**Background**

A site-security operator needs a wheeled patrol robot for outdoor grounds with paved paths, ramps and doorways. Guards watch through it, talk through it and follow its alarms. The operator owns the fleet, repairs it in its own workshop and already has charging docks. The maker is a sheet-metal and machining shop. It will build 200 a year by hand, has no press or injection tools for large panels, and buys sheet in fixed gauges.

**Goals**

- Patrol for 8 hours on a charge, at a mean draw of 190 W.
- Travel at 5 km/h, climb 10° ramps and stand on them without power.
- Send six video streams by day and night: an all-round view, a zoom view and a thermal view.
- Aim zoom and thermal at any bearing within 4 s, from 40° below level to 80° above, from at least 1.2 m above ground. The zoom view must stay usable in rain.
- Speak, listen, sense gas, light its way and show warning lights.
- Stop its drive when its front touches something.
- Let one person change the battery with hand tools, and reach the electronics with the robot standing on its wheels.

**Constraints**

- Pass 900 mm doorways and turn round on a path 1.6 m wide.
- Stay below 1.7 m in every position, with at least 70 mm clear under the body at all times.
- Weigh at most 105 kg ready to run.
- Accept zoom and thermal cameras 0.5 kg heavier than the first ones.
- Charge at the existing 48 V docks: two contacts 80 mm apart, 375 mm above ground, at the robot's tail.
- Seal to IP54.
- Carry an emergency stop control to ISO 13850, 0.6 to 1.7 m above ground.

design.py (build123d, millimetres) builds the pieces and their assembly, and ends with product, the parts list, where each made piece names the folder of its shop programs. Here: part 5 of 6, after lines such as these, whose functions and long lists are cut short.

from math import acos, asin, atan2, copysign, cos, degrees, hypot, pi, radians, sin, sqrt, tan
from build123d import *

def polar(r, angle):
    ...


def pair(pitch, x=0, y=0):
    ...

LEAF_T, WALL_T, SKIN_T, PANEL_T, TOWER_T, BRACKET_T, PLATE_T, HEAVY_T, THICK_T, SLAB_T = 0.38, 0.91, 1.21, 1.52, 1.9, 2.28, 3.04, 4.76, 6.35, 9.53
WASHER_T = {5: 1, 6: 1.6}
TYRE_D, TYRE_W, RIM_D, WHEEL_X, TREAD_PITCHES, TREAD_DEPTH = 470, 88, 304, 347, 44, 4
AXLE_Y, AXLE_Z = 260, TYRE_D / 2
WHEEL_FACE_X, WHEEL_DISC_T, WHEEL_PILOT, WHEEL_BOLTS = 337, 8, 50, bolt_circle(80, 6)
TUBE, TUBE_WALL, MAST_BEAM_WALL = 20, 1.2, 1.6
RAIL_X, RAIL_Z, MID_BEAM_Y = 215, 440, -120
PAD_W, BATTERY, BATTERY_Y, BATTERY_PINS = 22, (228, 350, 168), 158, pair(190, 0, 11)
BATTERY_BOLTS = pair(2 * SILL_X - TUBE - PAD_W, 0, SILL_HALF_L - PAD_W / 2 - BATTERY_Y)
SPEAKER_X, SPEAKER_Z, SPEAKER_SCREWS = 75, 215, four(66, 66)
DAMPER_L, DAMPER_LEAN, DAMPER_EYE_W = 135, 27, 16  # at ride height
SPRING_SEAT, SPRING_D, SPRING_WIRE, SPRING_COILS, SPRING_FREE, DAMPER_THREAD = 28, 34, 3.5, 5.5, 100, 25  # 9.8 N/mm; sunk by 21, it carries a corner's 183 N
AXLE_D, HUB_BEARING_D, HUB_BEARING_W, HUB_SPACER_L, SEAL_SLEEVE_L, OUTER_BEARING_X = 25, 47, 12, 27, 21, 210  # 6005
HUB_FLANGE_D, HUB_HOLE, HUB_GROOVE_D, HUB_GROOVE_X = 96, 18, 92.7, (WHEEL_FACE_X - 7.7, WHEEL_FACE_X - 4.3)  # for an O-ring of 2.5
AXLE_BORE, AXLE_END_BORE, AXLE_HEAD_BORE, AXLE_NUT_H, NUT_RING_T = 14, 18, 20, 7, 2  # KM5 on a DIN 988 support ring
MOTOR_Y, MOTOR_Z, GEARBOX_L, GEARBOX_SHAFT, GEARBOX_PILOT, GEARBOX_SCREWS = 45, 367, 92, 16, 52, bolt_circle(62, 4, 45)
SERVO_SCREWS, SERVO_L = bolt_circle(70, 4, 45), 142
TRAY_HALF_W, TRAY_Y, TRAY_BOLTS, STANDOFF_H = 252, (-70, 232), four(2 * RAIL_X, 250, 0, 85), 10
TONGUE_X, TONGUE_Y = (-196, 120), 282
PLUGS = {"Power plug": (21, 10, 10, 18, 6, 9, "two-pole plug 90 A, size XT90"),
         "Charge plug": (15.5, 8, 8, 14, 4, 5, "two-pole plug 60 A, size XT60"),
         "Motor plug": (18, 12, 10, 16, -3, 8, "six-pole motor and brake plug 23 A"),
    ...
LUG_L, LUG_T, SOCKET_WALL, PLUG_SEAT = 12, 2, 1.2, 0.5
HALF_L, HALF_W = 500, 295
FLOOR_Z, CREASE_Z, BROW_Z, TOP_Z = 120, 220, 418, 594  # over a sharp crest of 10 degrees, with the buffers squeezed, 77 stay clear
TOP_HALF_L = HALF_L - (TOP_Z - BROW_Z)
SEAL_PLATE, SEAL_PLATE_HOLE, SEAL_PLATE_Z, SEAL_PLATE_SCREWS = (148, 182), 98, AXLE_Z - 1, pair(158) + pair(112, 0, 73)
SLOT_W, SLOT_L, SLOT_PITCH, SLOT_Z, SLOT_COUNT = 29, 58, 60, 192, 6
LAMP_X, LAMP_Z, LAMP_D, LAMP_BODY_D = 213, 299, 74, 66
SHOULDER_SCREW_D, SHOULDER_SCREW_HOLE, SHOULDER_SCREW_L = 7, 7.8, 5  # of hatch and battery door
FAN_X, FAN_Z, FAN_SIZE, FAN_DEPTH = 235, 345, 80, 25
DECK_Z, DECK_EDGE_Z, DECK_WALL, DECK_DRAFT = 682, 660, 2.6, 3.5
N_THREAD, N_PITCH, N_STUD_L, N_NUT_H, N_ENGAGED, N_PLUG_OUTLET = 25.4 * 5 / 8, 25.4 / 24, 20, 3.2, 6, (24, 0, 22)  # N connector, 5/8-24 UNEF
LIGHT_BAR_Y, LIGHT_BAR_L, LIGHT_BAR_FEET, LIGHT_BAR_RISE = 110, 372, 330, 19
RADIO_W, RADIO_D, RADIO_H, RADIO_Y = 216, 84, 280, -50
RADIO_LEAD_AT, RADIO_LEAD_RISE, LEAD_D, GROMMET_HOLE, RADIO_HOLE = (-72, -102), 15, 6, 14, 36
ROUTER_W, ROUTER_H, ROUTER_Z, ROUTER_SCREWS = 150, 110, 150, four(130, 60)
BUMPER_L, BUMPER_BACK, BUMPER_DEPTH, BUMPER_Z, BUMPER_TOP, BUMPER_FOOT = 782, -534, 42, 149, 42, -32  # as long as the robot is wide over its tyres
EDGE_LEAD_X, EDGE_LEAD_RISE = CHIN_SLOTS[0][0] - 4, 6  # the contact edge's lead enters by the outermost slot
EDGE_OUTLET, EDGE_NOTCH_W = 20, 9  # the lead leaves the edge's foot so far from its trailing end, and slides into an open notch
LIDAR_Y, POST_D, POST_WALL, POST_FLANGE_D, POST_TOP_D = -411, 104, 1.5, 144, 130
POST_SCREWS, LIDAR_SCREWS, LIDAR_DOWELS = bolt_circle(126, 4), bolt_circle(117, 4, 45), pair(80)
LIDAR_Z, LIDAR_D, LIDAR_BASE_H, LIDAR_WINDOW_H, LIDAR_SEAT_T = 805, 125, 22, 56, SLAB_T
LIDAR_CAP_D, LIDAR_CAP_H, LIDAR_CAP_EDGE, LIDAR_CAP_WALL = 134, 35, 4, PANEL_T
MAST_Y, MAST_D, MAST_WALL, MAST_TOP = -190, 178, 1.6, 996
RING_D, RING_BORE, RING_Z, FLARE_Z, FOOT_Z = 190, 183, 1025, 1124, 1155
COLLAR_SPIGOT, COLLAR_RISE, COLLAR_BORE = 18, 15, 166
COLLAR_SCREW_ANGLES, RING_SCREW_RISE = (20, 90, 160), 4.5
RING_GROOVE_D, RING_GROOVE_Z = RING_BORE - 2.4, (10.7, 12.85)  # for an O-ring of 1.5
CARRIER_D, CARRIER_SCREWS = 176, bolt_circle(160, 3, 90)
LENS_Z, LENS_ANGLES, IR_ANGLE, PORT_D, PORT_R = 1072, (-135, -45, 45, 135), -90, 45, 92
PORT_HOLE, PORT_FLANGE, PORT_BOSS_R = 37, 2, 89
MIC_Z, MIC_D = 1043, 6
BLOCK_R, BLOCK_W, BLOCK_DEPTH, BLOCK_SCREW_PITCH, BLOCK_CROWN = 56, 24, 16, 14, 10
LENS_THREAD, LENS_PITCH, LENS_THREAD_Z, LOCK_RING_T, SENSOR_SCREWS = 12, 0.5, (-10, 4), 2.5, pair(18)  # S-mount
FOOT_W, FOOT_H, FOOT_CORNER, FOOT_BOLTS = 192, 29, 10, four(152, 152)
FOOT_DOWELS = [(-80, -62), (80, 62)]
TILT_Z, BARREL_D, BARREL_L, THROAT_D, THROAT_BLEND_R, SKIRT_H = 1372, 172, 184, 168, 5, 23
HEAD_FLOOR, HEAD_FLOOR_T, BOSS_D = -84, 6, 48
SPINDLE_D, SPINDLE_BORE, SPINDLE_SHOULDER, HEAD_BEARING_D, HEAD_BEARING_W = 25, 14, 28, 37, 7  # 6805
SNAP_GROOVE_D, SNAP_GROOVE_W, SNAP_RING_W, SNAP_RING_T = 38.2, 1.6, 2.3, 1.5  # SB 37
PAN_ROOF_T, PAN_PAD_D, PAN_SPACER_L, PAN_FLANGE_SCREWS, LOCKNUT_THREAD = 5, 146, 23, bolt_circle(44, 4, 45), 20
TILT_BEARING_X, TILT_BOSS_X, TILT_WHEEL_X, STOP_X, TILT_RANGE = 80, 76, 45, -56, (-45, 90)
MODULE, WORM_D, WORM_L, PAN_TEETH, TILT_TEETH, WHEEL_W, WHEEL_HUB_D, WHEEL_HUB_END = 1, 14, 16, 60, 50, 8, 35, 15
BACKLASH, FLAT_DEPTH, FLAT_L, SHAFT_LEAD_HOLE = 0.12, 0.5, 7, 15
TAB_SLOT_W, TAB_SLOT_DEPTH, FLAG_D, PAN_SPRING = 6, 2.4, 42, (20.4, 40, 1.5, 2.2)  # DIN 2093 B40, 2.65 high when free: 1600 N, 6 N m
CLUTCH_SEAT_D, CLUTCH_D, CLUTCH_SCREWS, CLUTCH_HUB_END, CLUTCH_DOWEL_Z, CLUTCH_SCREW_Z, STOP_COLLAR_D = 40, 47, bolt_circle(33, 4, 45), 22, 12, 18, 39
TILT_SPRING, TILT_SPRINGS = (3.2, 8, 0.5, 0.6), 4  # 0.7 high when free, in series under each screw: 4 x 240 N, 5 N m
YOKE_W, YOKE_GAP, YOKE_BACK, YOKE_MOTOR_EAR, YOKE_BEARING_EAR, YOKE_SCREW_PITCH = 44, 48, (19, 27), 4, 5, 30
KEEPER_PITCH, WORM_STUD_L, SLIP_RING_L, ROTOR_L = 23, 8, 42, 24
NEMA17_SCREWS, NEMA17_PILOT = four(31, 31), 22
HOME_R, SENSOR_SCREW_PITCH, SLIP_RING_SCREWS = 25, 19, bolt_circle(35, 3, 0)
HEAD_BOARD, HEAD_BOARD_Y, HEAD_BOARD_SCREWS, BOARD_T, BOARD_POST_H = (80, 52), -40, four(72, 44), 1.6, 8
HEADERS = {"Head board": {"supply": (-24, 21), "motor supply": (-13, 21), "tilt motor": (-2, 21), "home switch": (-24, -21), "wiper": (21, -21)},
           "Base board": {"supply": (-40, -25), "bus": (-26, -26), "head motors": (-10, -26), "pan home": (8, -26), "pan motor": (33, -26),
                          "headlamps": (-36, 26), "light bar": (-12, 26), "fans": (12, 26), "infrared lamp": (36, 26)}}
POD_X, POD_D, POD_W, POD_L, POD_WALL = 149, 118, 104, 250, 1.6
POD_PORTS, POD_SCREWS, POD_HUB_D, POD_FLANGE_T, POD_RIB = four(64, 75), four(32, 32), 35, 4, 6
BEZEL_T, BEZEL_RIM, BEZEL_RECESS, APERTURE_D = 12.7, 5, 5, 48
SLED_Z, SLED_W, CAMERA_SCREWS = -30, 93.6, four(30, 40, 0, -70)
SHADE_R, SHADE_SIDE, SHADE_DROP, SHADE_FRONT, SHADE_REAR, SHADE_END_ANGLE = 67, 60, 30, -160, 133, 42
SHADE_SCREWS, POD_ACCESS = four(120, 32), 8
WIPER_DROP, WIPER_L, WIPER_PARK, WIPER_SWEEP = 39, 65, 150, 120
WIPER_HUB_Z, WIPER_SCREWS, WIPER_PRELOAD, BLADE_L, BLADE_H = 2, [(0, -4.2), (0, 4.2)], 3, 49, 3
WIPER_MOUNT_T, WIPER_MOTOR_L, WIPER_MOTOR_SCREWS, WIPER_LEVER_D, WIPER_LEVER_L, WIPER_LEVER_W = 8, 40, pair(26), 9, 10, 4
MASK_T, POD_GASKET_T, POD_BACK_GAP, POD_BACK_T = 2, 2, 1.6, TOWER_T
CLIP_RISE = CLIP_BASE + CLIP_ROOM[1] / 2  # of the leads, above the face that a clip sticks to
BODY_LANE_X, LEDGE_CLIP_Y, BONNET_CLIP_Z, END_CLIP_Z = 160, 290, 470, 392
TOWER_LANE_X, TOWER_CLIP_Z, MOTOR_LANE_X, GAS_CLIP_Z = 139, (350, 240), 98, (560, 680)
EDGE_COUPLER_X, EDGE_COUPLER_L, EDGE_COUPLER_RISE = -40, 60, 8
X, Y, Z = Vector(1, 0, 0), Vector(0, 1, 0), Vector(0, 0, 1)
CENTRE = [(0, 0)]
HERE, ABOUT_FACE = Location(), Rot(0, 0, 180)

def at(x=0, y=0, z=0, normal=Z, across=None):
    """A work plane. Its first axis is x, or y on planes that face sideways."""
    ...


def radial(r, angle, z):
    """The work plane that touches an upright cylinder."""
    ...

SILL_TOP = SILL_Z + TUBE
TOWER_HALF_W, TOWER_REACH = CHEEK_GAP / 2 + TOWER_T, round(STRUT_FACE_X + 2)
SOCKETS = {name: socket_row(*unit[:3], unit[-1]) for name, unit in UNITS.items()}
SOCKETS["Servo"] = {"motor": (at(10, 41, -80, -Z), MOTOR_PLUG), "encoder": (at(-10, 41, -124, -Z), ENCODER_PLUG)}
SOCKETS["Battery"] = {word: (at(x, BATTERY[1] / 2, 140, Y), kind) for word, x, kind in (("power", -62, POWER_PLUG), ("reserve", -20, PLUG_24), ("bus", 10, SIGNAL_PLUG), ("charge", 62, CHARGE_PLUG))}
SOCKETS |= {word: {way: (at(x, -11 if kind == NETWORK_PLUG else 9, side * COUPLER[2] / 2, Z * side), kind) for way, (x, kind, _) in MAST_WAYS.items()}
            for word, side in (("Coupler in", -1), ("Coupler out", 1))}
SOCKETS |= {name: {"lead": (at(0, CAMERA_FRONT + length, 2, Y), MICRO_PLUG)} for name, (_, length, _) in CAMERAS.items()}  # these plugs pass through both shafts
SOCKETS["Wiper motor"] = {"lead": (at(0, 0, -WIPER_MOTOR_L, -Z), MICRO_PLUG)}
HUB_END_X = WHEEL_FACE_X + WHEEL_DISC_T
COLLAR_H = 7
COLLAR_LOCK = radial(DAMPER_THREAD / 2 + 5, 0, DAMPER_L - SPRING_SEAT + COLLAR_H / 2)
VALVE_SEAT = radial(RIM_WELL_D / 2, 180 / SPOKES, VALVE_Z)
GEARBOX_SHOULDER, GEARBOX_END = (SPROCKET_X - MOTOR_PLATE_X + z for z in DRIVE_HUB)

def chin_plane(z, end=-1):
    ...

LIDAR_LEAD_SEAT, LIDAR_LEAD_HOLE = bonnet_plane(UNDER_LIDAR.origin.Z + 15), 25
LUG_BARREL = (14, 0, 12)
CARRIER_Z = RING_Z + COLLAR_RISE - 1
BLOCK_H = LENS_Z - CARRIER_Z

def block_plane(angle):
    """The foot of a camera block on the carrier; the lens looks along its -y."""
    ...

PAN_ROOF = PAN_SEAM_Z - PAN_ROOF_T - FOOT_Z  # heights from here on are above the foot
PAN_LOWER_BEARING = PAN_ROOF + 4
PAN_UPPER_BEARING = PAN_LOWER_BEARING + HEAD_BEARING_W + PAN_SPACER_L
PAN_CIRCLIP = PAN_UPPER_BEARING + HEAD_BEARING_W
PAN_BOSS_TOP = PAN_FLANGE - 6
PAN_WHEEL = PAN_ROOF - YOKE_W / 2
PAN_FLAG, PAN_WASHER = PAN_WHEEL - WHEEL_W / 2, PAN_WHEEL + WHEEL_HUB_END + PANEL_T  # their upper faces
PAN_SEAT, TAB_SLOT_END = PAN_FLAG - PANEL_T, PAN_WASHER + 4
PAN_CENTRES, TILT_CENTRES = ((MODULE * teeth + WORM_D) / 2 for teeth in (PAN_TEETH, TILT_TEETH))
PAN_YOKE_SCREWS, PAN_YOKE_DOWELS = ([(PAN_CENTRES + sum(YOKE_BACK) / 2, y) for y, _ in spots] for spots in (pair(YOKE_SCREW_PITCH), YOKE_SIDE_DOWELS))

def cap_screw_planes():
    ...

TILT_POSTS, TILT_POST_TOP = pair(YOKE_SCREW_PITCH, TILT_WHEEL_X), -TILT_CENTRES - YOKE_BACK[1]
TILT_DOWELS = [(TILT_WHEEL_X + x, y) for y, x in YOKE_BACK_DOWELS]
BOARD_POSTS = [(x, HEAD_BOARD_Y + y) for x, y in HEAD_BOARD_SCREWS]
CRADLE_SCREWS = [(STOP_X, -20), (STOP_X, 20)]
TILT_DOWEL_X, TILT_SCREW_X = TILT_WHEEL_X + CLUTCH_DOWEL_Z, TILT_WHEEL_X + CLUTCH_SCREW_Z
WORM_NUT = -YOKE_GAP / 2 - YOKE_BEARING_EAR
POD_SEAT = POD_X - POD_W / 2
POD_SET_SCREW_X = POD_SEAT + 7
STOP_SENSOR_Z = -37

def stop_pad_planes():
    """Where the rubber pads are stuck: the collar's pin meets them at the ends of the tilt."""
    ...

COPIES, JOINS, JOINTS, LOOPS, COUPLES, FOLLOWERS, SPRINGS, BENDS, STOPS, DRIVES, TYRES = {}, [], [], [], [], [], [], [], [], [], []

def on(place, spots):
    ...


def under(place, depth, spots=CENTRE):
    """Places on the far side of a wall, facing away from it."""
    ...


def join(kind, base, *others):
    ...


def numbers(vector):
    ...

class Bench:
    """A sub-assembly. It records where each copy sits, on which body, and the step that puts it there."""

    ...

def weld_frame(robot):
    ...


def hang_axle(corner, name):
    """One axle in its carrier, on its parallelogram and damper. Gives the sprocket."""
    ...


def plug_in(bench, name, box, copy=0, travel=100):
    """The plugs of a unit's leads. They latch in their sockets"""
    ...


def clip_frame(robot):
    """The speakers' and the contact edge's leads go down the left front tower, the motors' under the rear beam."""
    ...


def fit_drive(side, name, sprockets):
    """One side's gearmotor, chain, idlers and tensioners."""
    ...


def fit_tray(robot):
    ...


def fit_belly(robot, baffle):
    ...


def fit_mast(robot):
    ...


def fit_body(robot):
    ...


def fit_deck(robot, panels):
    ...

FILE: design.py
def fit_ring(robot):
    """Ring and head are built up on the bench. Held above the mast, they are plugged in, and their leads' loops sink into it."""
    ring = robot.aside(at(0, MAST_Y))
    ring.put("Mast collar", at(z=MAST_TOP))
    ring.put("Ring seal", at(z=RING_Z + sum(RING_GROOVE_Z) / 2))  # greased
    carrier = ring.aside(at(z=CARRIER_Z))
    join("glue", carrier.put("Camera carrier"), carrier.put("Ring comb"))
    for angle in (*LENS_ANGLES, IR_ANGLE):
        eye = carrier.aside(block_plane(angle))
        front, back = (at(0, side * BLOCK_DEPTH / 2, BLOCK_H, Y * side) for side in (-1, 1))
        eye.put("Camera block")
        if angle == IR_ANGLE:
            eye.put("Infrared lamp", front)
        else:
            lens = eye.aside(front)
            lens.put("Ring lens")
            lens.put("Lock ring", way=-Z)
            eye.mount(lens, -Y)
            eye.put("Sensor board", back)
            eye.put("Screw M2x6", on(back.offset(BOARD_T), SENSOR_SCREWS))
        carrier.mount(eye, Z)
        carrier.put("Countersunk screw M3x10", under(block_plane(angle), HEAVY_T, pair(BLOCK_SCREW_PITCH, 0, -3)))
    ring.mount(carrier, Z)
    ring.put("Screw M3x12", on(at(z=CARRIER_Z), CARRIER_SCREWS))
    housing = ring.put("Ring housing", at(z=RING_Z), travel=100)
    for angle in COLLAR_SCREW_ANGLES:
        ring.put("Button screw M4x10", radial(RING_D / 2, angle + 12, RING_Z + RING_SCREW_RISE))
    for angle in (*LENS_ANGLES, IR_ANGLE):
        port = ring.aside(radial(PORT_R, angle, LENS_Z))
        rim = port.put("Lens port")
        join("glue", rim, housing, port.put("Port glass", at(z=-0.5)))
        if angle == IR_ANGLE:
            join("glue", rim, port.put("Lamp baffle", under(HERE, PORT_R - PORT_BOSS_R)))
        ring.mount(port, Vector(*polar(1, angle)))
    join("glue", housing, ring.put("Microphone", radial(RING_D / 2 - 4.3, IR_ANGLE, MIC_Z)))
    join("press", housing, *ring.put("Dowel 4x12", on(at(z=FOOT_Z - 7), FOOT_DOWELS)))
    fit_head(ring)
    robot.mount(ring, Z)
    for angle in COLLAR_SCREW_ANGLES:
        robot.within(at(0, MAST_Y)).put("Button screw M4x8", radial(MAST_D / 2, angle, MAST_TOP - COLLAR_SPIGOT / 2), travel=20)


def worm_drive(bench, place, joint):
    """A stepper with its worm in the yoke; the mesh runs in polyglycol grease NLGI 1. Gives the group, the motor's copies and the worm."""
    unit, rotor = bench.aside(place), f"{joint} worm"
    face = at(0, YOKE_GAP / 2 + YOKE_MOTOR_EAR, 0, -Y)
    spindle = unit.aside(body=rotor)
    motor = spindle.put({"Stepper": unit.body, "Stepper shaft": rotor}, face)
    worm = spindle.put("Worm", at(normal=Y), -Y)
    unit.put("Worm yoke")
    unit.bearing("625", at(0, -YOKE_GAP / 2, 0, -Y), rotor, unit.body)
    ear, keepers = at(0, WORM_NUT, 0, -Y, Z), pair(KEEPER_PITCH)
    unit.put("Keeper plate", ear)
    unit.put("Screw M3x12", on(ear.offset(PANEL_T), keepers))
    unit.put("Keeper plate", under(ear, YOKE_BEARING_EAR), travel=20)
    unit.put("Nut M3", under(ear, YOKE_BEARING_EAR + PANEL_T, keepers), travel=20)
    unit.mount(spindle, Y)
    unit.put("Screw M3x8", on(face.offset(YOKE_MOTOR_EAR), NEMA17_SCREWS), travel=70)
    unit.put({"Nylon insert nut": rotor}, ear)
    unit.put({"Set screw M3x3": rotor}, at(-5, 16, 0, -X))
    unit.hinge(rotor, unit.body, (0, 0, 0), Y)
    return unit, motor, worm


def fit_pod(head, side):
    seat, zoom = at(side * POD_SEAT, 0, 0, X * side, -Z), side < 0
    head.put({"Pod flange": "pods"}, seat)
    head.put({"Set screw M5x5": "pods"}, at(side * POD_SET_SCREW_X, 0, SPINDLE_D / 2 - FLAT_DEPTH + 5))
    pod, front, back = head.within(Pos(side * POD_X, 0), "pods"), at(0, -POD_L / 2, 0, -Y), at(0, POD_L / 2, 0, Y)
    shell = pod.put("Pod body", ABOUT_FACE if zoom else HERE, X * side)
    head.put({"Screw M4x10": "pods"}, on(seat.offset(POD_RIB), POD_SCREWS), travel=POD_W + 10)
    join("snap", shell, *pod.put("Pod plug", on(at(side * POD_W / 2, 0, 0, X * side), POD_SCREWS)))
    sled = pod.aside()
    sled.put("Sled", at(z=SLED_Z))
    camera = "Zoom camera" if zoom else "Thermal camera"
    plug_in(sled, camera, sled.put(camera))
    sled.put("Button screw M3x6", under(at(z=SLED_Z), BRACKET_T, CAMERA_SCREWS))
    pod.mount(sled, Y, POD_L + 10)
    pod.put("Pod gasket", back.offset(POD_BACK_GAP - POD_GASKET_T))
    pod.put("Pod back", back.offset(POD_BACK_GAP))
    pod.put("Screw M3x12", on(back.offset(POD_BACK_GAP + POD_BACK_T), POD_PORTS))

    bezel, floor = pod.aside(front), BEZEL_T - BEZEL_RECESS
    rim = bezel.put("Pod bezel")
    if zoom:
        parked = at(0, -WIPER_DROP, across=Vector(*polar(1, WIPER_PARK)))
        drive = bezel.aside(at(0, -WIPER_DROP, -WIPER_MOUNT_T))
        motor = drive.put({"Wiper motor": None, "Wiper shaft": "wiper"})
        lever = drive.put({"Wiper lever": "wiper"}, at(z=(WIPER_MOUNT_T - HEAVY_T) / 2, across=parked.x_dir))
        drive.put({"Set screw M2x3": "wiper"}, radial(4, WIPER_PARK, WIPER_MOUNT_T / 2))
        mount = drive.put("Wiper mount")
        STOPS.extend({"joint": "wiper", "at": angle, "between": [lever, mount]} for angle in (0, WIPER_SWEEP))
        plug_in(drive, "Wiper motor", motor[0])
        bezel.mount(drive, -Z)
        bezel.put("Screw M3x16", on(at(0, -WIPER_DROP, floor - 3.4), WIPER_MOTOR_SCREWS))
    pod.mount(bezel, -Y)
    face = pod.within(front)
    face.put("Screw M3x12", on(at(z=floor - 3.4), POD_PORTS))
    if zoom:
        mask = face.put("Zoom mask", at(z=floor))
        face.put("Wiper seal", parked.offset(floor + MASK_T / 2))
        join("glue", mask, rim, face.put("Zoom window", at(z=floor + MASK_T)))  # silicone, which is cut to renew the pane
        wiper = face.aside(parked.offset(BEZEL_T), "wiper")
        wiper.put("Wiper hub", at(z=WIPER_HUB_Z))
        join("glue", wiper.put("Wiper arm"), wiper.put("Wiper blade", way=-Z))
        wiper.put("Screw M2x6", on(at(z=WIPER_HUB_Z + HEAVY_T + LEAF_T), WIPER_SCREWS))
        face.mount(wiper, Z)
        face.within(parked, "wiper").put("Set screw M2x5", radial(6, 180, BEZEL_T + WIPER_HUB_Z + HEAVY_T / 2))
        face.hinge("wiper", "pods", parked.origin, -Z, range=[0, WIPER_SWEEP])
        DRIVES.append({"joint": "wiper", "by": motor, "rated": 0.15, "peak": 0.3, "speed": 180})
    else:
        join("glue", rim, face.put("Thermal mask", at(z=floor)), face.put("Thermal window", at(z=floor)))
    pod.put("Shade spacer", on(at(side * POD_W / 2, 0, 0, X * side), SHADE_SCREWS))
    pod.put("Right sunshade" if zoom else "Left sunshade", travel=120)
    pod.put("Button screw M5x16", on(at(side * SHADE_SIDE, 0, 0, X * side), SHADE_SCREWS))


def fit_head(ring):
    flat = SPINDLE_D / 2 - FLAT_DEPTH
    pan = ring.aside(at(z=FOOT_Z))
    base = pan.put("Pan base")
    pan.bearing("6805", at(z=PAN_LOWER_BEARING), "head", "frame")
    pan.put({"Pan inner spacer": "head", "Pan outer spacer": None}, at(z=PAN_UPPER_BEARING - PAN_SPACER_L))
    pan.bearing("6805", at(z=PAN_UPPER_BEARING), "head", "frame")
    pan.put("Circlip 37", at(z=PAN_CIRCLIP))
    join("press", base, pan.put("Head seal", at(z=PAN_BOSS_TOP - 4.5)))
    spindle = pan.within(body="head")
    spindle.put("Pan shaft", travel=100)
    spindle.put("Wheel spacer", at(z=PAN_WASHER), -Z, 100)
    spindle.put("Clutch washer", at(z=PAN_WASHER, across=-X), -Z, 100)
    pan.hinge("pan", "frame", (0, 0, PAN_UPPER_BEARING), Z, "head")
    unit, motor, worm = worm_drive(pan, at(PAN_CENTRES, 0, PAN_WHEEL), "pan")
    wheel = unit.put({"Pan wheel": "head"}, at(-PAN_CENTRES), -X)  # a throated wheel can't slide past its worm: the two go in meshed
    pan.mount(unit, -Z, 100)
    spindle.put("Home flag", at(z=PAN_FLAG, across=-X), -Z)
    spindle.put("Pan disc spring", under(at(z=PAN_SEAT), 0))
    spindle.put("Locknut", under(at(z=PAN_SEAT), PAN_SPRING[-1]))  # tightened until the wheel slips at 6 N m
    join("press", base, *pan.put("Dowel 4x12", on(at(z=PAN_ROOF + PAN_ROOF_T - 12), PAN_YOKE_DOWELS)))
    pan.put("Screw M4x12", on(at(z=PAN_ROOF + PAN_ROOF_T), PAN_YOKE_SCREWS))
    plate = pan.aside(at(z=PAN_ROOF - YOKE_W))
    plate.put("Slip ring plate")
    plate.put("Home sensor", at(-HOME_R))
    plate.put("Button screw M3x6", on(at(-HOME_R, 0, 2, Z, Y), pair(SENSOR_SCREW_PITCH)))
    _, rotor = plate.put({"Slip ring": None, "Slip ring rotor": "head"}, at(z=-HEAVY_T), -Z)
    plate.put("Screw M3x6", under(HERE, HEAVY_T + 2.4, SLIP_RING_SCREWS))
    join("press", plate.put({"Rotor bush": "head"}, at(z=10)), rotor, "Pan shaft-1")
    pan.mount(plate, -Z)
    pan.put("Screw M4x12", under(at(z=PAN_ROOF - YOKE_W), HEAVY_T, PAN_YOKE_SCREWS))
    COUPLES.append({"follows": "pan worm", "drive": "pan", "ratio": -PAN_TEETH, "between": [worm, wheel]})
    DRIVES.append({"joint": "pan", "by": motor, "rated": 4, "peak": 5.5, "speed": 60})  # 0.2 N m x 60 x 0.35

    ring.mount(pan, Z)
    for piece, rise in (("Washer M6", FOOT_H), ("Screw M6x40", FOOT_H + WASHER_T[6])):
        ring.put(piece, on(at(z=FOOT_Z + rise), FOOT_BOLTS))

    head, along = ring.within(at(z=TILT_Z), "head"), at(normal=X, across=-Z)
    floor, axle = at(z=HEAD_FLOOR), head.within(along, "pods")
    housing = head.put("Head housing")
    join("press", housing, *head.put("Dowel 4x12", on(at(z=TILT_POST_TOP - 7), TILT_DOWELS), travel=100))
    head.put("Screw M4x10", on(floor, PAN_FLANGE_SCREWS), travel=120)
    head.put("Head board", at(0, HEAD_BOARD_Y, HEAD_FLOOR + BOARD_POST_H), travel=120)
    head.put("Screw M3x6", on(floor.offset(BOARD_POST_H + BOARD_T), BOARD_POSTS), travel=120)
    head.hinge("tilt", "head", (0, 0, 0), -X, "pods", range=list(TILT_RANGE))
    unit, motor, worm = worm_drive(head, at(TILT_WHEEL_X, 0, -TILT_CENTRES, X, -Z), "tilt")
    head.mount(unit, Z)
    head.put("Screw M4x16", on(at(z=-TILT_CENTRES - YOKE_BACK[0]), TILT_POSTS), travel=100)
    cradle = head.aside(at(STOP_X))
    rest = cradle.put("Stop cradle")
    join("press", rest, *cradle.put("Insert M3x6", on(at(z=STOP_SENSOR_Z, across=Y), pair(SENSOR_SCREW_PITCH))))  # knurled and set hot
    join("glue", rest, *[cradle.put("Stop pad", plane, X) for plane in stop_pad_planes()])
    cradle.put("Home sensor", at(z=STOP_SENSOR_Z))
    cradle.put("Button screw M3x8", on(at(z=STOP_SENSOR_Z + 2, across=Y), pair(SENSOR_SCREW_PITCH)))
    head.mount(cradle, Z)
    head.put("Screw M4x50", on(at(z=STOP_SENSOR_Z - 2), CRADLE_SCREWS), travel=120)
    for side in (-1, 1):
        end = at(side * TILT_BEARING_X, 0, 0, X * side)
        head.put("Circlip 37", end.offset(-SNAP_RING_T))
        head.bearing("6805", end, "pods", "head")
        join("press", housing, head.put("Head seal", end.offset(HEAD_BEARING_W + 0.5)))
    clutch, plate = axle.aside(at(z=TILT_WHEEL_X)), at(0, 0, -WHEEL_W / 2, -Z)
    hub, wheel = clutch.put("Clutch hub"), clutch.put("Tilt wheel", way=-Z)
    clutch.put("Clutch plate", plate)
    clutch.put("Tilt disc springs", on(plate.offset(BRACKET_T), CLUTCH_SCREWS))
    clutch.put("Screw M3x12", on(plate.offset(BRACKET_T + TILT_SPRINGS * TILT_SPRING[-1]), CLUTCH_SCREWS))  # tightened until the wheel slips at 5 N m
    head.mount(clutch, Z)
    collar = axle.aside(at(z=STOP_X))
    stop = collar.put("Stop collar")
    join("press", stop, collar.put("Dowel 4x20", radial(13, 0, 0)))
    head.mount(collar, Z)
    join("press", axle.put("Tilt shaft", travel=230), head.put({"Shaft grommet": "pods"}, at(0, 0, -SPINDLE_D / 2, -Z), [Z * -10, Y * 40, Z * 80]))
    for holder, x in ((stop, STOP_X), (hub, TILT_DOWEL_X)):
        join("press", holder, axle.put("Dowel 4x10", radial(STOP_COLLAR_D / 2 - 10, 180, x)))
    axle.put("Set screw M4x5", radial(flat + 5, 180, TILT_SCREW_X))
    COUPLES.append({"follows": "tilt worm", "drive": "tilt", "ratio": TILT_TEETH, "between": [worm, wheel]})
    DRIVES.append({"joint": "tilt", "by": motor, "rated": 3.5, "peak": 4.5, "speed": 40})  # 0.2 N m x 50 x 0.35
    join("glue", housing, head.put("Cap seal"))
    head.put("Head cap")
    for plane in cap_screw_planes():
        head.put("Button screw M4x16", plane)
    for side in (-1, 1):
        fit_pod(head, side)

def fit_wheel(corner, name, wall, pad):
    """The seal between an axle and the body, its lip greased, and the wheel."""
    body, along, seat = f"{name} wheel", at(normal=X), at(HALF_W, 0, SEAL_PLATE_Z - AXLE_Z, X)
    plate = corner.put("Seal plate", seat, travel=100)
    join("glue", plate, wall, pad)  # peelable sealant
    corner.put("Button screw M3x6", on(seat.offset(SKIN_T), SEAL_PLATE_SCREWS))
    corner.put({"Drum seal": body}, along.offset(sum(HUB_GROOVE_X) / 2))
    drum = corner.aside(along, body)
    holder, lip = drum.put("Seal drum"), drum.put("V-ring", way=-Z)
    join("press", holder, lip)  # stretched on
    BENDS.append([lip, plate])
    corner.mount(drum, X)
    wheel = corner.aside(along.offset(WHEEL_X), body)
    rim = wheel.put("Rim")
    join("snap", rim, wheel.put("Tyre valve", VALVE_SEAT))
    tyre = wheel.put("Tyre", travel=100)  # each bead is levered over the flange while its far side lies in the well; the air then presses it onto its seat
    join("press", rim, tyre)
    corner.mount(wheel, X)
    corner.put({"Screw M8x20": body}, on(along.offset(HUB_END_X), WHEEL_BOLTS))
    TYRES.append([body, tyre])


def assemble():
    robot = Bench()
    baffle = weld_frame(robot)
    corners = {}
    for name, turn in (("left", HERE), ("right", ABOUT_FACE)):
        axles = {f"{name} {end}": robot.within(Pos(0, y, AXLE_Z) * turn) for end, y in (("front", -AXLE_Y), ("rear", AXLE_Y))}
        fit_drive(robot.within(turn), name, [hang_axle(corner, word) for word, corner in axles.items()])
        corners |= axles
    clip_frame(robot)
    fit_tray(robot)
    fit_belly(robot, baffle)
    shelf = robot.within(at(0, BATTERY_Y, SILL_TOP))  # the battery slides in and out on the sills, through its door in the tail
    plug_in(shelf, "Battery", shelf.put("Battery", way=Y, travel=540))
    shelf.put("Washer M5", on(at(z=3), BATTERY_BOLTS), travel=20)
    shelf.put("Button screw M5x12", on(at(z=3 + WASHER_T[5]), BATTERY_BOLTS), travel=20)
    fit_mast(robot)
    fit_deck(robot, fit_body(robot))
    fit_ring(robot)
    for k, (name, corner) in enumerate(corners.items()):
        fit_wheel(corner, name, f"Side wall-{k // 2 + 1}", f"Notch pad-{k + 1}")
    return robot.steps


def copies(name, piece):
    return [place * piece for place, _ in COPIES[name]]


# ---------------------------------------------------------------- parts list
WHITE, DARK = "#eceeed paint", "dark grey paint"
MADE = [
    ("mild steel S235", DARK, "Cross member, Mast beam, Rail, Body post"),
    ("structural steel S355", DARK, "Sill, Chain strut, Strut hanger, Tower"),
    ("mild steel S235", DARK, "Tower cap, Motor plate, Tensioner bracket, Mast seat, Nut pad, Battery bar, Left pan lug, Right pan lug, Speaker baffle"),
    ("mild steel S235", WHITE, "Left bumper bracket, Right bumper bracket"),
    ("alloy steel 42CrMo4", "zinc steel", "Axle, Pivot pin"),
    ("alloy steel 42CrMo4", "steel", "Worm"),
    ("steel C45", "zinc steel", "Drive sprocket, Idler sprocket"),
    ("aluminium 7075-T6", "black anodised aluminium", "Axle sprocket, Pan shaft, Tilt shaft, Clutch hub, Pod flange"),
    ("stainless steel 303", "stainless steel", "Seal sleeve, Roller post, Pan inner spacer, Wheel spacer"),
    ("stainless steel 304", "stainless steel", "End washer, Keeper plate, Home flag, Clutch washer, Clutch plate"),
    ("stainless spring steel 301", "stainless steel", "Wiper arm"),
    ("spring steel", "zinc steel", "Road spring"),
    ("brass C360", "brass", "Charge stud"),
    ("copper", "nickel", "Charge contact"),
    ("aluminium 6061-T6", "aluminium", "Suspension arm, Bearing housing, Inner spacer, Outer spacer, Wheel hub, Camera carrier, Pan outer spacer, Worm yoke, Stop collar, Deck prop"),
    ("aluminium 6061-T6", WHITE, "Post flange, Lidar post, Lidar seat, Mast flange, Mast, Mast collar, Pod bezel, Wiper hub"),
    ("aluminium 6063-T6", WHITE, "Bumper beam, Pod body"),
    ("aluminium 5052-H32", "aluminium", "Axle carrier, Tray, Gas stand, Slip ring plate, Sled, Deck beam, Antenna plate, Wiper lever"),
    ("aluminium 5052-H32", WHITE, "Belly pan, Nose panel, Tail panel, Shoulder, Side wall, Body rib, Pedestal, Deck clip, Hatch, Battery door, Chain cover, Radio chassis, Radio cover, Pod back, Left sunshade, Right sunshade"),
    ("aluminium 3003-H14", WHITE, "Lidar cap"),
    ("aluminium A356", WHITE, "Ring housing, Pan base, Head housing, Head cap"),
    ("ASA", WHITE, "Deck"),
    ("ASA", "black plastic", "Seal drum"),
    ("PA12", WHITE, "Sonar plate, Left bumper cap, Right bumper cap"),
    ("PA12", "dark grey plastic", "Stop cradle, Notch pad, Wiper mount, Lead comb, Ring comb, Coupler shelf"),
    ("aluminium 5052-H32", "black anodised aluminium", "Chin grille, Seal plate"),
    ("acetal (POM)", "black plastic", "Upper spacer, Shade spacer, Charge block"),
    ("aluminium 6061-T6", "black anodised aluminium", "Lens port, Camera block"),
    ("acrylic", "black plastic", "Zoom mask, Thermal mask"),
    ("rubber EPDM", "black rubber", "Pod gasket"),
    ("foam", "black foam", "Deck gasket, Hatch gasket, Cover gasket, Mast seal, Lamp baffle"),  # closed-cell EPDM
    ("foam", "black foam", "Chin screen"),  # open-cell polyurethane
    ("FR4", "green plastic", "Base board, Head board"),
    ("aluminium A356", DARK, "Rim"),
]
PITCH = {3: 0.5, 4: 0.7, 5: 0.8, 6: 1}


def tapped(d, plane, depth, spots=CENTRE):
    return [{"male": False, "d": d, "pitch": PITCH[d], "from": numbers(p.position), "to": numbers(p.position - plane.z_dir * depth)} for p in on(plane, spots)]


def thread(male, d, pitch, z0, z1):
    return [{"male": male, "d": d, "pitch": pitch, "from": [0, 0, z0], "to": [0, 0, z1]}]


def unit(name, finish, grams, material="aluminium", **words):
    return {"bought": name, "finish": finish, "material": material, "grams": grams, **words}


BASE = at(normal=-Z)
DAMPER = "oil damper with preload collar and rubber buffer, 150 between eyes, stroke 35"
GEARBOX = "planetary gearbox size 70, 20:1, 33 N m rated, 53 peak"
TENSIONER = "spring-loaded chain tensioner with a PE-UHMW arc shoe, stroke 40, 20 to 40 N"
SERVO = "brushless servo motor size 60, 48 V 400 W 3000 rpm, with 1 N m brake, Hall sensors and 2500-line encoder"
STEPPER = "stepper motor NEMA 17 x 34, 12 V 1.3 A 0.28 N m"
SLIP_RING = "capsule slip ring 22 mm, 24 ways 2 A, with Ethernet"
WIPER = "micro gear motor 12 V 2 W 30 rpm, with encoder"
LAMP, LIDAR = "LED headlamp 12 V 9 W, 74 mm, panel mount", "16-line lidar 12 V 10 W"
ANTENNA, LIGHT_BAR = "glass-fibre 5G antenna with N bulkhead base", "LED light bar red and blue 12 V 12 W"
BOUGHT = {
    "Tyre": unit("tubeless tyre 3.00-12", "black rubber", 2440, "rubber"),
    "Tyre valve": unit("snap-in tubeless tyre valve with cap, for a hole of 8.3", "black rubber", 6, "rubber EPDM"),
    "Damper": unit(DAMPER, "black anodised aluminium", 82, threads=thread(True, DAMPER_THREAD, 1, DAMPER_L - SPRING_SEAT - 12, DAMPER_L - SPRING_SEAT + 12)),
    "Spring collar": unit(DAMPER, "black anodised aluminium", 9, threads=thread(False, DAMPER_THREAD, 1, DAMPER_L - SPRING_SEAT, DAMPER_L - SPRING_SEAT + COLLAR_H) + tapped(4, COLLAR_LOCK, 5)),
    "Bump buffer": unit(DAMPER, "black rubber", 3, "rubber NBR"),
    "Damper rod": unit(DAMPER, "chrome", 60, "steel"),
    "Gearbox": unit(GEARBOX, "blackened steel", 1215, "steel", threads=tapped(5, at(), 10, GEARBOX_SCREWS) + tapped(5, BASE.offset(GEARBOX_L), 12, SERVO_SCREWS)),
    "Gearbox output": unit(GEARBOX, "steel", 195, "steel", threads=tapped(5, at(z=GEARBOX_END - 0.5), 12.5)),
    "Gearbox input": unit(GEARBOX, "steel", 90, "steel"),
    "Servo": unit(SERVO, "black paint", 1550),
    "Servo rotor": unit(SERVO, "steel", 150, "steel"),
    "Chain": unit("roller chain ISO 606 083, 12.7 x 4.88", "blackened steel", 650, "steel"),
    "Tensioner": unit(TENSIONER, "black plastic", 45, "PA6"),
    "Tensioner shoe": unit(TENSIONER, "green plastic", 15, "PE"),
    "Battery": unit("LiFePO4 battery pack 48 V 50 Ah, with protection (BMS), thermistor, 60 A fuse and a 24 V 1 A reserve output", "#28406e paint", 20000),
    "Axle key": unit("parallel key DIN 6885 A 8x7x56", "steel", 24, "steel"),
    "Pan disc spring": unit("disc spring DIN 2093 B40, 40 x 20.4 x 1.5, 2.65 high when free", "blackened steel", 11, "spring steel"),
    "Tilt disc springs": unit("four disc springs 8 x 3.2 x 0.5 in series, 2.8 high when free", "blackened steel", 0.7, "spring steel"),
    "Pan wheel": unit(f"throated worm wheel module {MODULE}, {PAN_TEETH} teeth, one start, plain bore 25 F7", "bronze", 210, "phosphor bronze"),
    "Tilt wheel": unit(f"throated worm wheel module {MODULE}, {TILT_TEETH} teeth, one start, without hub, plain bore 40", "bronze", 50, "phosphor bronze"),
    "Axle plug": unit("push-in hole plug 20", "black plastic", 1, "PP"),
    "Pod plug": unit("snap-in hole plug 8 for a wall of 6", "white plastic", 0.3, "PP"),
    "Bush": unit("flanged plain bush 10 x 12 x 12, polymer", "dark grey plastic", 0.8, "PA6"),
    "Locknut": unit("self-locking bearing nut KM4 M20x1", "zinc steel", 19, "steel", threads=thread(False, LOCKNUT_THREAD, 1, 0, 6)),
    "Axle nut": unit("self-locking bearing nut KM5 M25x1.5", "zinc steel", 28, "steel", threads=thread(False, AXLE_D, 1.5, 0, AXLE_NUT_H)),
    "Nut ring": unit("support ring DIN 988 S25x35, 2 thick", "steel", 7, "steel"),
    "Pin shim": unit("stainless shim washer 6 x 18 x 0.5, from a set of 0.3 to 0.7", "stainless steel", 0.9, "stainless steel 304"),
    "Circlip 47": unit("circlip DIN 472 47x1.75", "blackened steel", 6, "spring steel", flexible=True),
    "Circlip 37": unit("snap ring for bores SB 37, section 2.3 x 1.5, without lugs", "blackened steel", 3, "spring steel", flexible=True),
    "Hub seal": unit("lip seal 32x42x7 NBR", "black rubber", 10, "rubber NBR"),
    "V-ring": unit("V-ring VA-130 NBR, bore 117 when free", "black rubber", 26, "rubber NBR"),
    "Head seal": unit("lip seal 28x37x4 NBR", "black rubber", 4, "rubber NBR"),
    "Roller bolt": unit("cup square bolt ISO 8678 M10x35, 8.8", "zinc steel", 28, "steel", threads=thread(True, 10, 1.5, -6, -35)),
    "Tow eye": unit("eye bolt DIN 580 M6", "zinc steel", 45, "steel", threads=thread(True, 6, 1, 0, -13)),
    "Shoulder screw": unit("low-head hexagon socket shoulder screw M4x5, shoulder 7 x 3.2, A2", "stainless steel", 2.6, "stainless steel 304", threads=thread(True, 4, PITCH[4], 0, -SHOULDER_SCREW_L)),
    "Speaker": unit("waterproof speaker 80 mm 4 ohm 15 W", "black plastic", 180, "PP"),
    "Computer": unit("industrial computer with graphics module 24 V 60 W", "dark grey paint", 1600),
    "Servo driver": unit("servo driver 48 V 15 A, 35 A peak, CAN, with brake output, brake release input and 24 V inputs that bar each direction", "black paint", 330),
    "Converter 24 V": unit("DC converter 48 V to 24 V 120 W", "aluminium", 220),
    "Converter 12 V": unit("DC converter 48 V to 12 V 180 W", "aluminium", 240),
    "Contactor": unit("DC contactor 48 V 80 A, coil 24 V", "black plastic", 140, "PA6"),
    "Safety relay": unit("programmable safety relay 24 V: two-channel stop and key inputs, 8k2 edge input, monitored reset, contactor feedback, four outputs, 6 A contact", "yellow plastic", 240, "PA6"),
    "Fuse block": unit("fuse block 58 V 60 A, with three fuses", "black plastic", 110, "PA6"),
    "Fuse block 12 V": unit("fuse block 32 V 30 A, with seven blade fuses", "black plastic", 110, "PA6"),
    "Sonar controller": unit("ultrasonic controller 12 V 2 W for eight probes, with burst transformers and echo amplifiers, CAN", "black plastic", 120, "ABS"),
    "Charge guard": unit("ideal diode module 80 V 30 A, with 25 A fuse", "aluminium", 60),
    "Release block": unit("pluggable terminal block 24 V 5 A, four two-pole sockets with jumpers", "grey plastic", 25, "PA6"),
    "Network switch": unit("Ethernet switch 9 ports 12 V 4 W, with passive power on its ports", "#28406e paint", 200),
    "Amplifier": unit("audio amplifier 12 V 2 x 15 W", "aluminium", 70),
    "Inertial unit": unit("inertial and satellite navigation unit 5 V 1 W, fed by USB", "orange paint", 50),
    **{kind: unit(name, "#3c8a46 plastic", grams, "PA6") for kind, (*_, grams, name) in PLUGS.items()},
    "Cable lug": unit("angled cable lug M6 for 4 mm2", "nickel", 4, "copper"),
    "Cable clip": unit("self-adhesive cable clip 22 x 7 with a sprung latch", "grey plastic", 1.4, "PA6"),
    "Edge coupler": unit("M8 inline plug and socket 2 A, IP67, in a self-adhesive holder", "black plastic", 14, "PA6"),
    "Coupler block": unit("modular feed-through connector block: six RJ45 couplers and five keyed ones", "black plastic", 80, "PA6"),
    "Sonar probe": unit("waterproof ultrasonic probe 40 kHz", "white plastic", 12, "ABS"),
    "Headlamp": unit(LAMP, "chrome", 110, threads=thread(True, LAMP_BODY_D, 1.5, 0, -14)),
    "Headlamp lens": unit(LAMP, "clear", 13, "PC"),
    "Headlamp nut": unit("ring nut M66x1.5", "black plastic", 8, "PA6", threads=thread(False, LAMP_BODY_D, 1.5, 0, 6)),
    "Stop button": unit("emergency stop button 22 mm, IP66, three break contacts", "red plastic", 55, "PA6", threads=thread(True, 22, 1, 0, -14)),
    "Stop disc": unit("yellow emergency stop disc 60 x 1.5 for a 22 mm button", "yellow plastic", 4, "PA6"),
    "Reset button": unit("push button 22 mm, one make contact", "blue plastic", 30, "PA6", threads=thread(True, 22, 1, 0, -14)),
    "Brake switch": unit("spring-return key switch 22 mm, one make and two break contacts", "black plastic", 50, "PA6", threads=thread(True, 22, 1, 0, -14)),
    "Main switch": unit("battery main switch 48 V 100 A, with an auxiliary make contact", "black plastic", 100, "PA6", threads=thread(True, 22, 1, 0, 10)),
    "Switch nut": unit("ring nut M22x1", "black plastic", 2, "PA6", threads=thread(False, 22, 1, 0, 5)),
    "Fan": unit("fan 80x25 12 V 2 W", "black plastic", 75, "PBT"),
    "Fan filter": unit("fan guard 80 with a seat for a filter", "black plastic", 20, "PP"),
    "Filter mat": unit("washable filter mat 82 x 3", "black foam", 1, "foam"),
    "Antenna base": unit(ANTENNA, "chrome", 90, "brass", threads=thread(True, N_THREAD, N_PITCH, 0, -N_STUD_L)),
    "Antenna nut": unit("thin nut 5/8-24 UNEF of an N bulkhead", "nickel", 3, "brass", threads=thread(False, N_THREAD, N_PITCH, 0, N_NUT_H)),
    "Antenna plug": unit("right-angle coaxial N plug", "nickel", 35, "brass", threads=thread(False, N_THREAD, N_PITCH, 0, N_ENGAGED + 1)),
    "Antenna rod": unit(ANTENNA, "white plastic", 130, "glass fibre"),
    "Satellite antenna": unit("active GNSS antenna 50 mm, screw mount", "white plastic", 50, "ABS", threads=thread(True, 16, 1.5, 0, -14)),
    "Light bar base": unit(LIGHT_BAR, "black paint", 260, threads=tapped(5, BASE, 7, pair(LIGHT_BAR_FEET))),
    "Red lens": unit(LIGHT_BAR, "#c81e28 plastic", 70, "PC"),
    "Blue lens": unit(LIGHT_BAR, "#1e3cb4 plastic", 70, "PC"),
    "Router": unit("industrial 5G router 12 V 10 W", "dark grey paint", 480, threads=tapped(4, BASE, 8, ROUTER_SCREWS)),
    "Service plug": unit("blanking grommet 50 for a wall of 1", "black rubber", 7, "rubber EPDM"),
    "Deck grommet": unit("grommet 14 for a wall of 2.5", "black rubber", 1, "rubber EPDM"),
    "Cover grommet": unit("grommet 14 for a wall of 0.9 to 1.6", "black rubber", 1, "rubber EPDM"),
    "Radio grommet": unit("open grommet 36 for a wall of 4", "black rubber", 4, "rubber EPDM"),
    "Lidar grommet": unit("membrane grommet 25 for a wall of 1.2, IP67, which stretches over a plug", "black rubber", 3, "rubber EPDM"),
    "Shaft grommet": unit("push-in grommet 15, bore 12", "black rubber", 0.5, "rubber EPDM"),
    "End seal": unit("self-adhesive closed-cell foam tape 6 x 6, 1010 long", "black foam", 5, "foam"),
    "Corner seal": unit("self-adhesive closed-cell foam tape 6 x 6, 385 long", "black foam", 2, "foam"),
    "Door seal": unit("self-adhesive closed-cell foam tape 6 x 3, 930 long", "black foam", 2.5, "foam"),
    "Side seal": unit("self-adhesive closed-cell foam tape 6 x 6, 472 long", "black foam", 2.5, "foam"),
    "Cap seal": unit("self-adhesive closed-cell foam tape 3 x 2, 750 long", "grey foam", 0.7, "foam"),
    "Vent filter": unit("self-adhesive filter pad 90 x 20 x 2", "black foam", 0.3, "foam"),
    "Contact edge": unit("safety contact edge 42 x 26, 8k2", "black rubber", 466, "rubber EPDM"),
    "Lidar": unit(LIDAR, "grey paint", 800, threads=tapped(4, BASE, 10, LIDAR_SCREWS) + tapped(6, at(z=LIDAR_BASE_H + LIDAR_WINDOW_H + LIDAR_CAP_H - LIDAR_CAP_WALL), 10)),
    "Lidar window": unit(LIDAR, "#0c1018 plastic", 70, "PC"),
    "Gas sensor": unit("three-cell gas sensor 12 V 1 W, RS-485", "grey plastic", 110, "ABS", threads=tapped(4, BASE, 8, pair(24))),
    "Ring lens": unit("wide-angle lens 2.8 mm, S-mount M12x0.5", "black anodised aluminium", 18, threads=thread(True, LENS_THREAD, LENS_PITCH, *LENS_THREAD_Z[::-1])),
    "Lock ring": unit("knurled S-mount lock ring M12x0.5", "black anodised aluminium", 1.3, threads=thread(False, LENS_THREAD, LENS_PITCH, 0, LOCK_RING_T)),
    "Sensor board": unit("HD network camera module 12 V 1.5 W", "green plastic", 6, "FR4"),
    "Infrared lamp": unit("infrared lamp 850 nm 12 V 3 W, stem M12x0.5", "chrome", 20, threads=thread(True, LENS_THREAD, LENS_PITCH, 0, -BLOCK_DEPTH - 4)),
    "Port glass": unit("glass disc 32 x 2", "clear", 4, "glass"),
    "Microphone": unit("waterproof microphone capsule 6 mm", "black plastic", 0.5),
    "Stepper": unit(STEPPER, "black paint", 213, "steel", threads=tapped(3, at(), 5, NEMA17_SCREWS)),
    "Stepper shaft": unit(STEPPER, "steel", 7, "steel"),
    "Slip ring": unit(SLIP_RING, "black plastic", 30, "PC"),
    "Slip ring rotor": unit(SLIP_RING, "black plastic", 10, "PC"),
    "Rotor bush": unit("rubber sleeve 9 x 14 x 8", "black rubber", 1, "rubber NBR"),
    "Home sensor": unit("slotted optical switch 5 V", "black plastic", 2, "PC"),
    "Zoom camera": unit("HD zoom camera module 30x 12 V 5 W", "black paint", 290, threads=tapped(3, BASE.offset(-SLED_Z), 6, [(x, -y) for x, y in CAMERA_SCREWS])),
    "Thermal camera": unit("thermal camera module 384 x 288 12 V 3 W", "black paint", 220, threads=tapped(3, BASE.offset(-SLED_Z), 6, [(x, -y) for x, y in CAMERA_SCREWS])),
    "Zoom window": unit("toughened glass pane 3 mm, cut to size", "clear", 62, "glass"),
    "Thermal window": unit("germanium window 54 x 2", "#1c1a24 plastic", 24, "glass"),
    "Wiper motor": unit(WIPER, "steel", 22, "steel", threads=tapped(3, at(), 4, WIPER_MOTOR_SCREWS)),
    "Wiper shaft": unit(WIPER, "steel", 1.6, "steel"),
    "Wiper blade": unit("steel-backed wiper blade with a thin lip, 49 long", "black rubber", 0.8, "rubber EPDM"),
}
STANDARD = {"Screw": "ISO4762", "Button screw": "ISO7380", "Countersunk screw": "ISO10642", "Set screw": "ISO4026", "Nut": "ISO4032", "Washer": "ISO7089",
            "Clinch nut": "CLINCH", "Insert": "INSERT", "Dowel": "ISO2338", "Inner ring": "BEARING", "Outer ring": "BEARING"}
CATALOGUE = {"Rivet": f"RIVET 3x{SKIN_T + WALL_T:.2f}", "Nut M16": "ISO4035 M16x1.5", "Nylon insert nut": "ISO7040 M5", "Standoff": f"STANDOFF M3x{STANDOFF_H}",
             "Ring seal": "ORING 180x1.5", "Drum seal": "ORING 92x2.5", "Wiper seal": "ORING 3x1.5", "Stop pad": "FOOT 8x3"}


def parts_list():
    pieces = {name: {"folder": name.lower().replace(" ", "_"), "material": material, "finish": finish} for material, finish, names in MADE for name in names.split(", ")} | BOUGHT
    for name in COPIES:
        kind, _, size = name.rpartition(" ")
        if name not in pieces:
            pieces[name] = {"bought": CATALOGUE.get(name) or f"{STANDARD[kind]} {size}"} | ({"finish": "stainless steel"} if kind in ("Screw", "Button screw") else {})
    return pieces


# ---------------------------------------------------------------- harness
POWER, SUPPLY, DATA, SIGNAL, BLACK = (11, "orange plastic", 3.1), (4.5, "red plastic"), (4.5, "blue plastic"), (3, "grey plastic"), (4, "black rubber")  # each holds all its cores
OUTDOOR = (LEAD_D, "black rubber", 3.1)


def lead(kind, *route):
    """A cable through the corners of its route, each rounded to four diameters, or as its kind says. A name in the route changes the body."""
    d, finish, bend = (*kind, 4)[:3]
    body, corners = "frame", []
    for item in route:
        if isinstance(item, str):
            body = item
        else:
            corners.append((body, Vector(item)))
    ways = [(b - a).normalized() for (_, a), (_, b) in zip(corners, corners[1:])]
    through = [(*corners[0], ways[0])]
    for (body, p), u, v in zip(corners[1:], ways, ways[1:]):
        setback = bend * d * tan(radians(u.get_angle(v) / 2))
        through += [(body, p - u * setback, u), (body, p + v * setback, v)] if setback > 0.1 else [(body, p, u)]
    return {"d": d, "finish": finish, "through": [[body, numbers(p), numbers(way)] for body, p, way in through + [(*corners[-1], ways[-1])]]}


def spot_on(name, local, copy=0):
    return (COPIES[name][copy][0] * Pos(local)).position


def plug(name, word, copy=0):
    face, kind = SOCKETS[name][word]
    return spot_on("Coupler block" if name.startswith("Coupler") else name, face.offset(PLUG_SEAT + sum(PLUGS[kind][2:4])).origin, copy)


def pad(board, header, shift=0):
    x, y = HEADERS[board][header]
    return spot_on(board, (x + shift, y, BOARD_T))


def up(p, z):
    return p, (p.X, p.Y, z)


def patch(kind, a, b, z):
    return lead(kind, *up(a, z), *up(b, z)[::-1])


FUSES_48, FUSES_12, RELAY, RELEASE, DRIVER, SONAR = "Fuse block", "Fuse block 12 V", "Safety relay", "Release block", "Servo driver", "Sonar controller"


def tray_leads():
    board = "Base board"
    leads = [patch(POWER, plug(FUSES_48, "out"), plug("Contactor", "in"), 582), patch(POWER, plug("Contactor", "out 1"), plug("Contactor", "in", 1), 582),
             patch(SUPPLY, plug(FUSES_48, "24 V"), plug("Converter 24 V", "in"), 537), patch(SUPPLY, plug(FUSES_48, "12 V"), plug("Converter 12 V", "in"), 537),
             patch(SUPPLY, plug("Converter 24 V", "computer"), plug("Computer", "supply"), 567), patch(SUPPLY, plug("Converter 24 V", "relay"), plug(RELAY, "supply"), 596),
             patch(SUPPLY, plug("Converter 12 V", "out"), plug(FUSES_12, "in"), 537), patch(SUPPLY, plug(FUSES_12, "amplifier"), plug("Amplifier", "supply"), 535),
             patch(SUPPLY, plug(FUSES_12, "switch"), plug("Network switch", "supply"), 535), patch(SUPPLY, plug(FUSES_12, "base board"), pad(board, "supply"), 535),
             patch(SUPPLY, plug(FUSES_12, "sonar"), plug(SONAR, "supply"), 574), patch(SIGNAL, plug("Computer", "sonar"), plug(SONAR, "computer"), 558),
             patch(SUPPLY, plug(FUSES_12, "head motors"), plug(RELAY, "head in"), 565), patch(SUPPLY, plug(RELAY, "head out"), pad(board, "head motors", 2.5), 590),
             patch(SIGNAL, plug("Computer", "base board"), pad(board, "bus", 1.6), 559), patch(SIGNAL, plug("Computer", "inertial"), plug("Inertial unit", "computer"), 592),
             patch(SIGNAL, plug("Computer", "amplifier"), plug("Amplifier", "in"), 572), patch(SIGNAL, plug("Computer", "relay"), plug(RELAY, "computer"), 578),
             patch(DATA, plug("Computer", "network"), plug("Network switch", 1), 582)]
    for k in (0, 1):
        leads += [patch(POWER, plug("Contactor", f"out {k}", 1), plug(DRIVER, "supply", k), 582 + 16 * k), patch(BLACK, plug(RELAY, f"coil {k}"), plug("Contactor", "coil", k), 608),
                  patch(BLACK, plug(RELAY, f"driver {k}"), plug(DRIVER, "relay", k), 614 - 52 * k), patch(SIGNAL, plug("Computer", f"driver {k}"), plug(DRIVER, "bus", k), 558),
                  patch(BLACK, plug(RELEASE, f"driver {k}"), plug(DRIVER, "release", k), 570)]
    return leads


def drive_leads():
    def behind(name, x=0, depth=20):
        """Out of the back of a switch in the hatch."""
        return [spot_on(name, (x, 0, -42 - more)) for more in (0, depth)]

    def to_tray(kind, route, rise, z, end):
        """Up behind the tray, and down into a plug on it."""
        return lead(kind, *route, *up(Vector(rise), z), *up(end, z)[::-1])

    def from_switch(kind, name, x, z, end):
        route = behind(name, x)
        return to_tray(kind, route, route[1] - Y * 52, z, end)

    def battery(word, reach=30):
        return plug("Battery", word), plug("Battery", word) + Y * reach

    leads = [lead(POWER, *battery("power", 50), *behind("Main switch", -7, 30)[::-1]), from_switch(POWER, "Main switch", 7, 584, plug(FUSES_48, "in")),
             from_switch(BLACK, "Brake switch", -5, 584, plug(RELAY, "key")), from_switch(BLACK, "Reset button", 0, 578, plug(RELAY, "reset")),
             lead(BLACK, *battery("reserve"), *behind("Main switch", 17)[::-1]), lead(BLACK, *behind("Main switch", -17), *behind("Brake switch", 5)[::-1]),
             from_switch(BLACK, "Brake switch", 0, 540, plug(RELEASE, "key")),
             to_tray(SIGNAL, battery("bus"), (10, 300, 420), 564, plug("Computer", "battery")), to_tray((7, POWER[1]), battery("charge", 46), (92, 322, 420), 546, plug("Charge guard", "out"))]
    for k, side in enumerate((-1, 1)):
        lug = spot_on("Cable lug", LUG_BARREL, 1 - k)
        leads.append(to_tray((BLACK, SUPPLY)[k], [lug, lug - Y * 40], (66 + 3 * side, 322, lug.Z), 536, plug("Charge guard", "in") + X * side * 2.4))
        for kind, word, shift, z in (((7, POWER[1]), "motor", 6, 560), (BLACK, "encoder", -6, 552)):
            start, x, low = plug("Servo", word, k), side * (MOTOR_LANE_X + shift), RAIL_Z - CLIP_RISE
            leads.append(to_tray(kind, [start, (x, start.Y, start.Z), (x, 150, start.Z), (x, 220, low)], (x, TONGUE_Y + 14, low), z, plug(DRIVER, word, k)))
    return leads


def body_leads():
    inset = SKIN_T + CLIP_RISE
    knee, high = inset * tan(pi / 8), TOP_Z - inset

    def under_ledge(start, z, x, way):
        """From the tray through the clip under the ledge, to where the slope begins."""
        return *up(start, z), (x, 50 + way * 140, z), (x, way * 240, high), (x, way * (TOP_HALF_L - knee), high)

    def to_end(start, z, shift, end):
        """On down the slope, and through the clip above a fitting in the nose or tail."""
        x, way = copysign(BODY_LANE_X + shift, end.X), copysign(1, end.Y)
        return *under_ledge(start, z, x, way), *up(Vector(x, way * (HALF_L - inset), BROW_Z - knee), END_CLIP_Z - 22)

    def from_behind(start, z, shift, name, back, copy):
        end, before = (spot_on(name, (0, 0, back - more), copy) for more in (0, 24))
        return lead(SIGNAL, *to_end(start, z, shift, end), before + Z * 30, before, end)

    def down_tower(start, z, shift, low):
        x, y, over = TOWER_LANE_X + shift, -AXLE_Y - TOWER_HALF_W - CLIP_RISE, RAIL_Z + TUBE + CLIP_RISE
        return *up(start, z), (x, -110, z), (x, 45 - AXLE_Y, over), (x, y, over), Vector(x, y, low)

    board, leads = "Base board", []
    for k, (shift, z) in enumerate([(3, 562), (-2, 556), (-2, 566), (3, 562), (3, 548), (-2, 544), (-2, 544), (3, 548)]):
        leads.append(from_behind(plug(SONAR, k), z, shift, "Sonar probe", -20, k))
    for k, side in enumerate((-1, 1)):
        cone, fan = spot_on("Speaker", (0, 0, -38), k), spot_on("Fan", (0, 0, FAN_DEPTH), k)
        *to_fan, last = to_end(pad(board, "fans", -1.6 * side), 564, 8, fan)
        *to_speaker, foot = down_tower(plug("Amplifier", k), 524, -2 - 5 * k, SPEAKER_Z - 12 * (1 - k))
        leads += [from_behind(pad(board, "headlamps", 1.6 * side), 540, 8, "Headlamp", -36, k),
                  lead(SIGNAL, *to_fan, last, (last[0], fan.Y - 24, fan.Z), fan - Y * 24, fan), lead(SIGNAL, *to_speaker, foot, (cone.X, foot.Y, cone.Z), cone)]

    chin, outlet = on(chin_plane(SLOT_Z), [(EDGE_LEAD_X, EDGE_LEAD_RISE)])[0].position, Vector(EDGE_OUTLET - BUMPER_L / 2, BUMPER_BACK - BUMPER_DEPTH + 5.6, BUMPER_Z)
    hollow, (near, far) = outlet + Y * 18.7, (spot_on("Edge coupler", (x, 0, EDGE_COUPLER_RISE)) for x, _ in pair(EDGE_COUPLER_L))
    leads += [lead(OUTDOOR, outlet, hollow, (EDGE_LEAD_X, hollow.Y, BUMPER_Z), chin - (Y + Z) * (chin.Z - BUMPER_Z), chin + (Y + Z) * 30, (EDGE_LEAD_X, near.Y, near.Z), near),
              lead(BLACK, *down_tower(plug(RELAY, "edge"), 582, 6, 165), (TOWER_LANE_X, far.Y, far.Z), far)]
    outside, inside = (LIDAR_LEAD_SEAT.offset(by).origin for by in ((LIDAR_LEAD_SEAT.origin.Y - LIDAR_Y) * sqrt(2), -45))
    *to_lidar, ledge = under_ledge(plug("Network switch", 9), 544, BODY_LANE_X - 7, -1)
    leads.append(lead(DATA, *to_lidar, ledge, (ledge[0], inside.Y, inside.Z), inside, outside, spot_on("Lidar", (0, 0, -10))))
    return leads


def deck_leads():
    def port(x, depth):
        return spot_on("Router", (x, ROUTER_H / 2 + depth, 30))

    def looped(start, x, y, z, end):
        """Down from the deck and round a loop, which pays out as the deck is raised."""
        return *up(start, z), (x, start.Y, z), (x, y, z), *up(end, z)[::-1]

    elbow, beside, coaxial = Vector(*RADIO_LEAD_AT, DECK_Z + RADIO_LEAD_RISE), -RADIO_W / 2 - 16, (3, BLACK[1])
    leads = [lead(OUTDOOR, *looped(spot_on("Light bar base", (0, 0, LIGHT_BAR_RISE)), -170, 50, 624, pad("Base board", "light bar"))),
             lead(DATA, *looped(port(0, -8), 170, 10, 624, plug("Network switch", 2))),
             lead(coaxial, *looped(spot_on("Satellite antenna", (0, 0, -14)), -190, 60, 632, plug("Inertial unit", "antenna"))),
             lead(OUTDOOR, *up(port(-55, -8), 765), *up(Vector(-55, RADIO_Y, elbow.Z), 738)[::-1], (beside, RADIO_Y, elbow.Z), (beside, elbow.Y, elbow.Z),
                  *looped(elbow, -190, -60, 616, plug(FUSES_12, "router")))]
    for k, side in enumerate((-1, 1)):
        outlet = spot_on("Antenna plug", N_PLUG_OUTLET, k)
        leads.append(lead(coaxial, *up(port(20 * side, 10), 745), *up(Vector(9 * side, RADIO_Y, 705), outlet.Z), outlet - X * side * 30, outlet))
    for side, z, end in ((-1, 576, plug(RELEASE, "stop")), (1, 632, plug(RELAY, "stop"))):
        leads.append(lead(BLACK, *looped(spot_on("Stop button", (3 * side, 0, -42)), 112 * side, 210, z, end)))
    return leads


def in_mast(x, y, z):
    return Vector(x, MAST_Y + y, z)
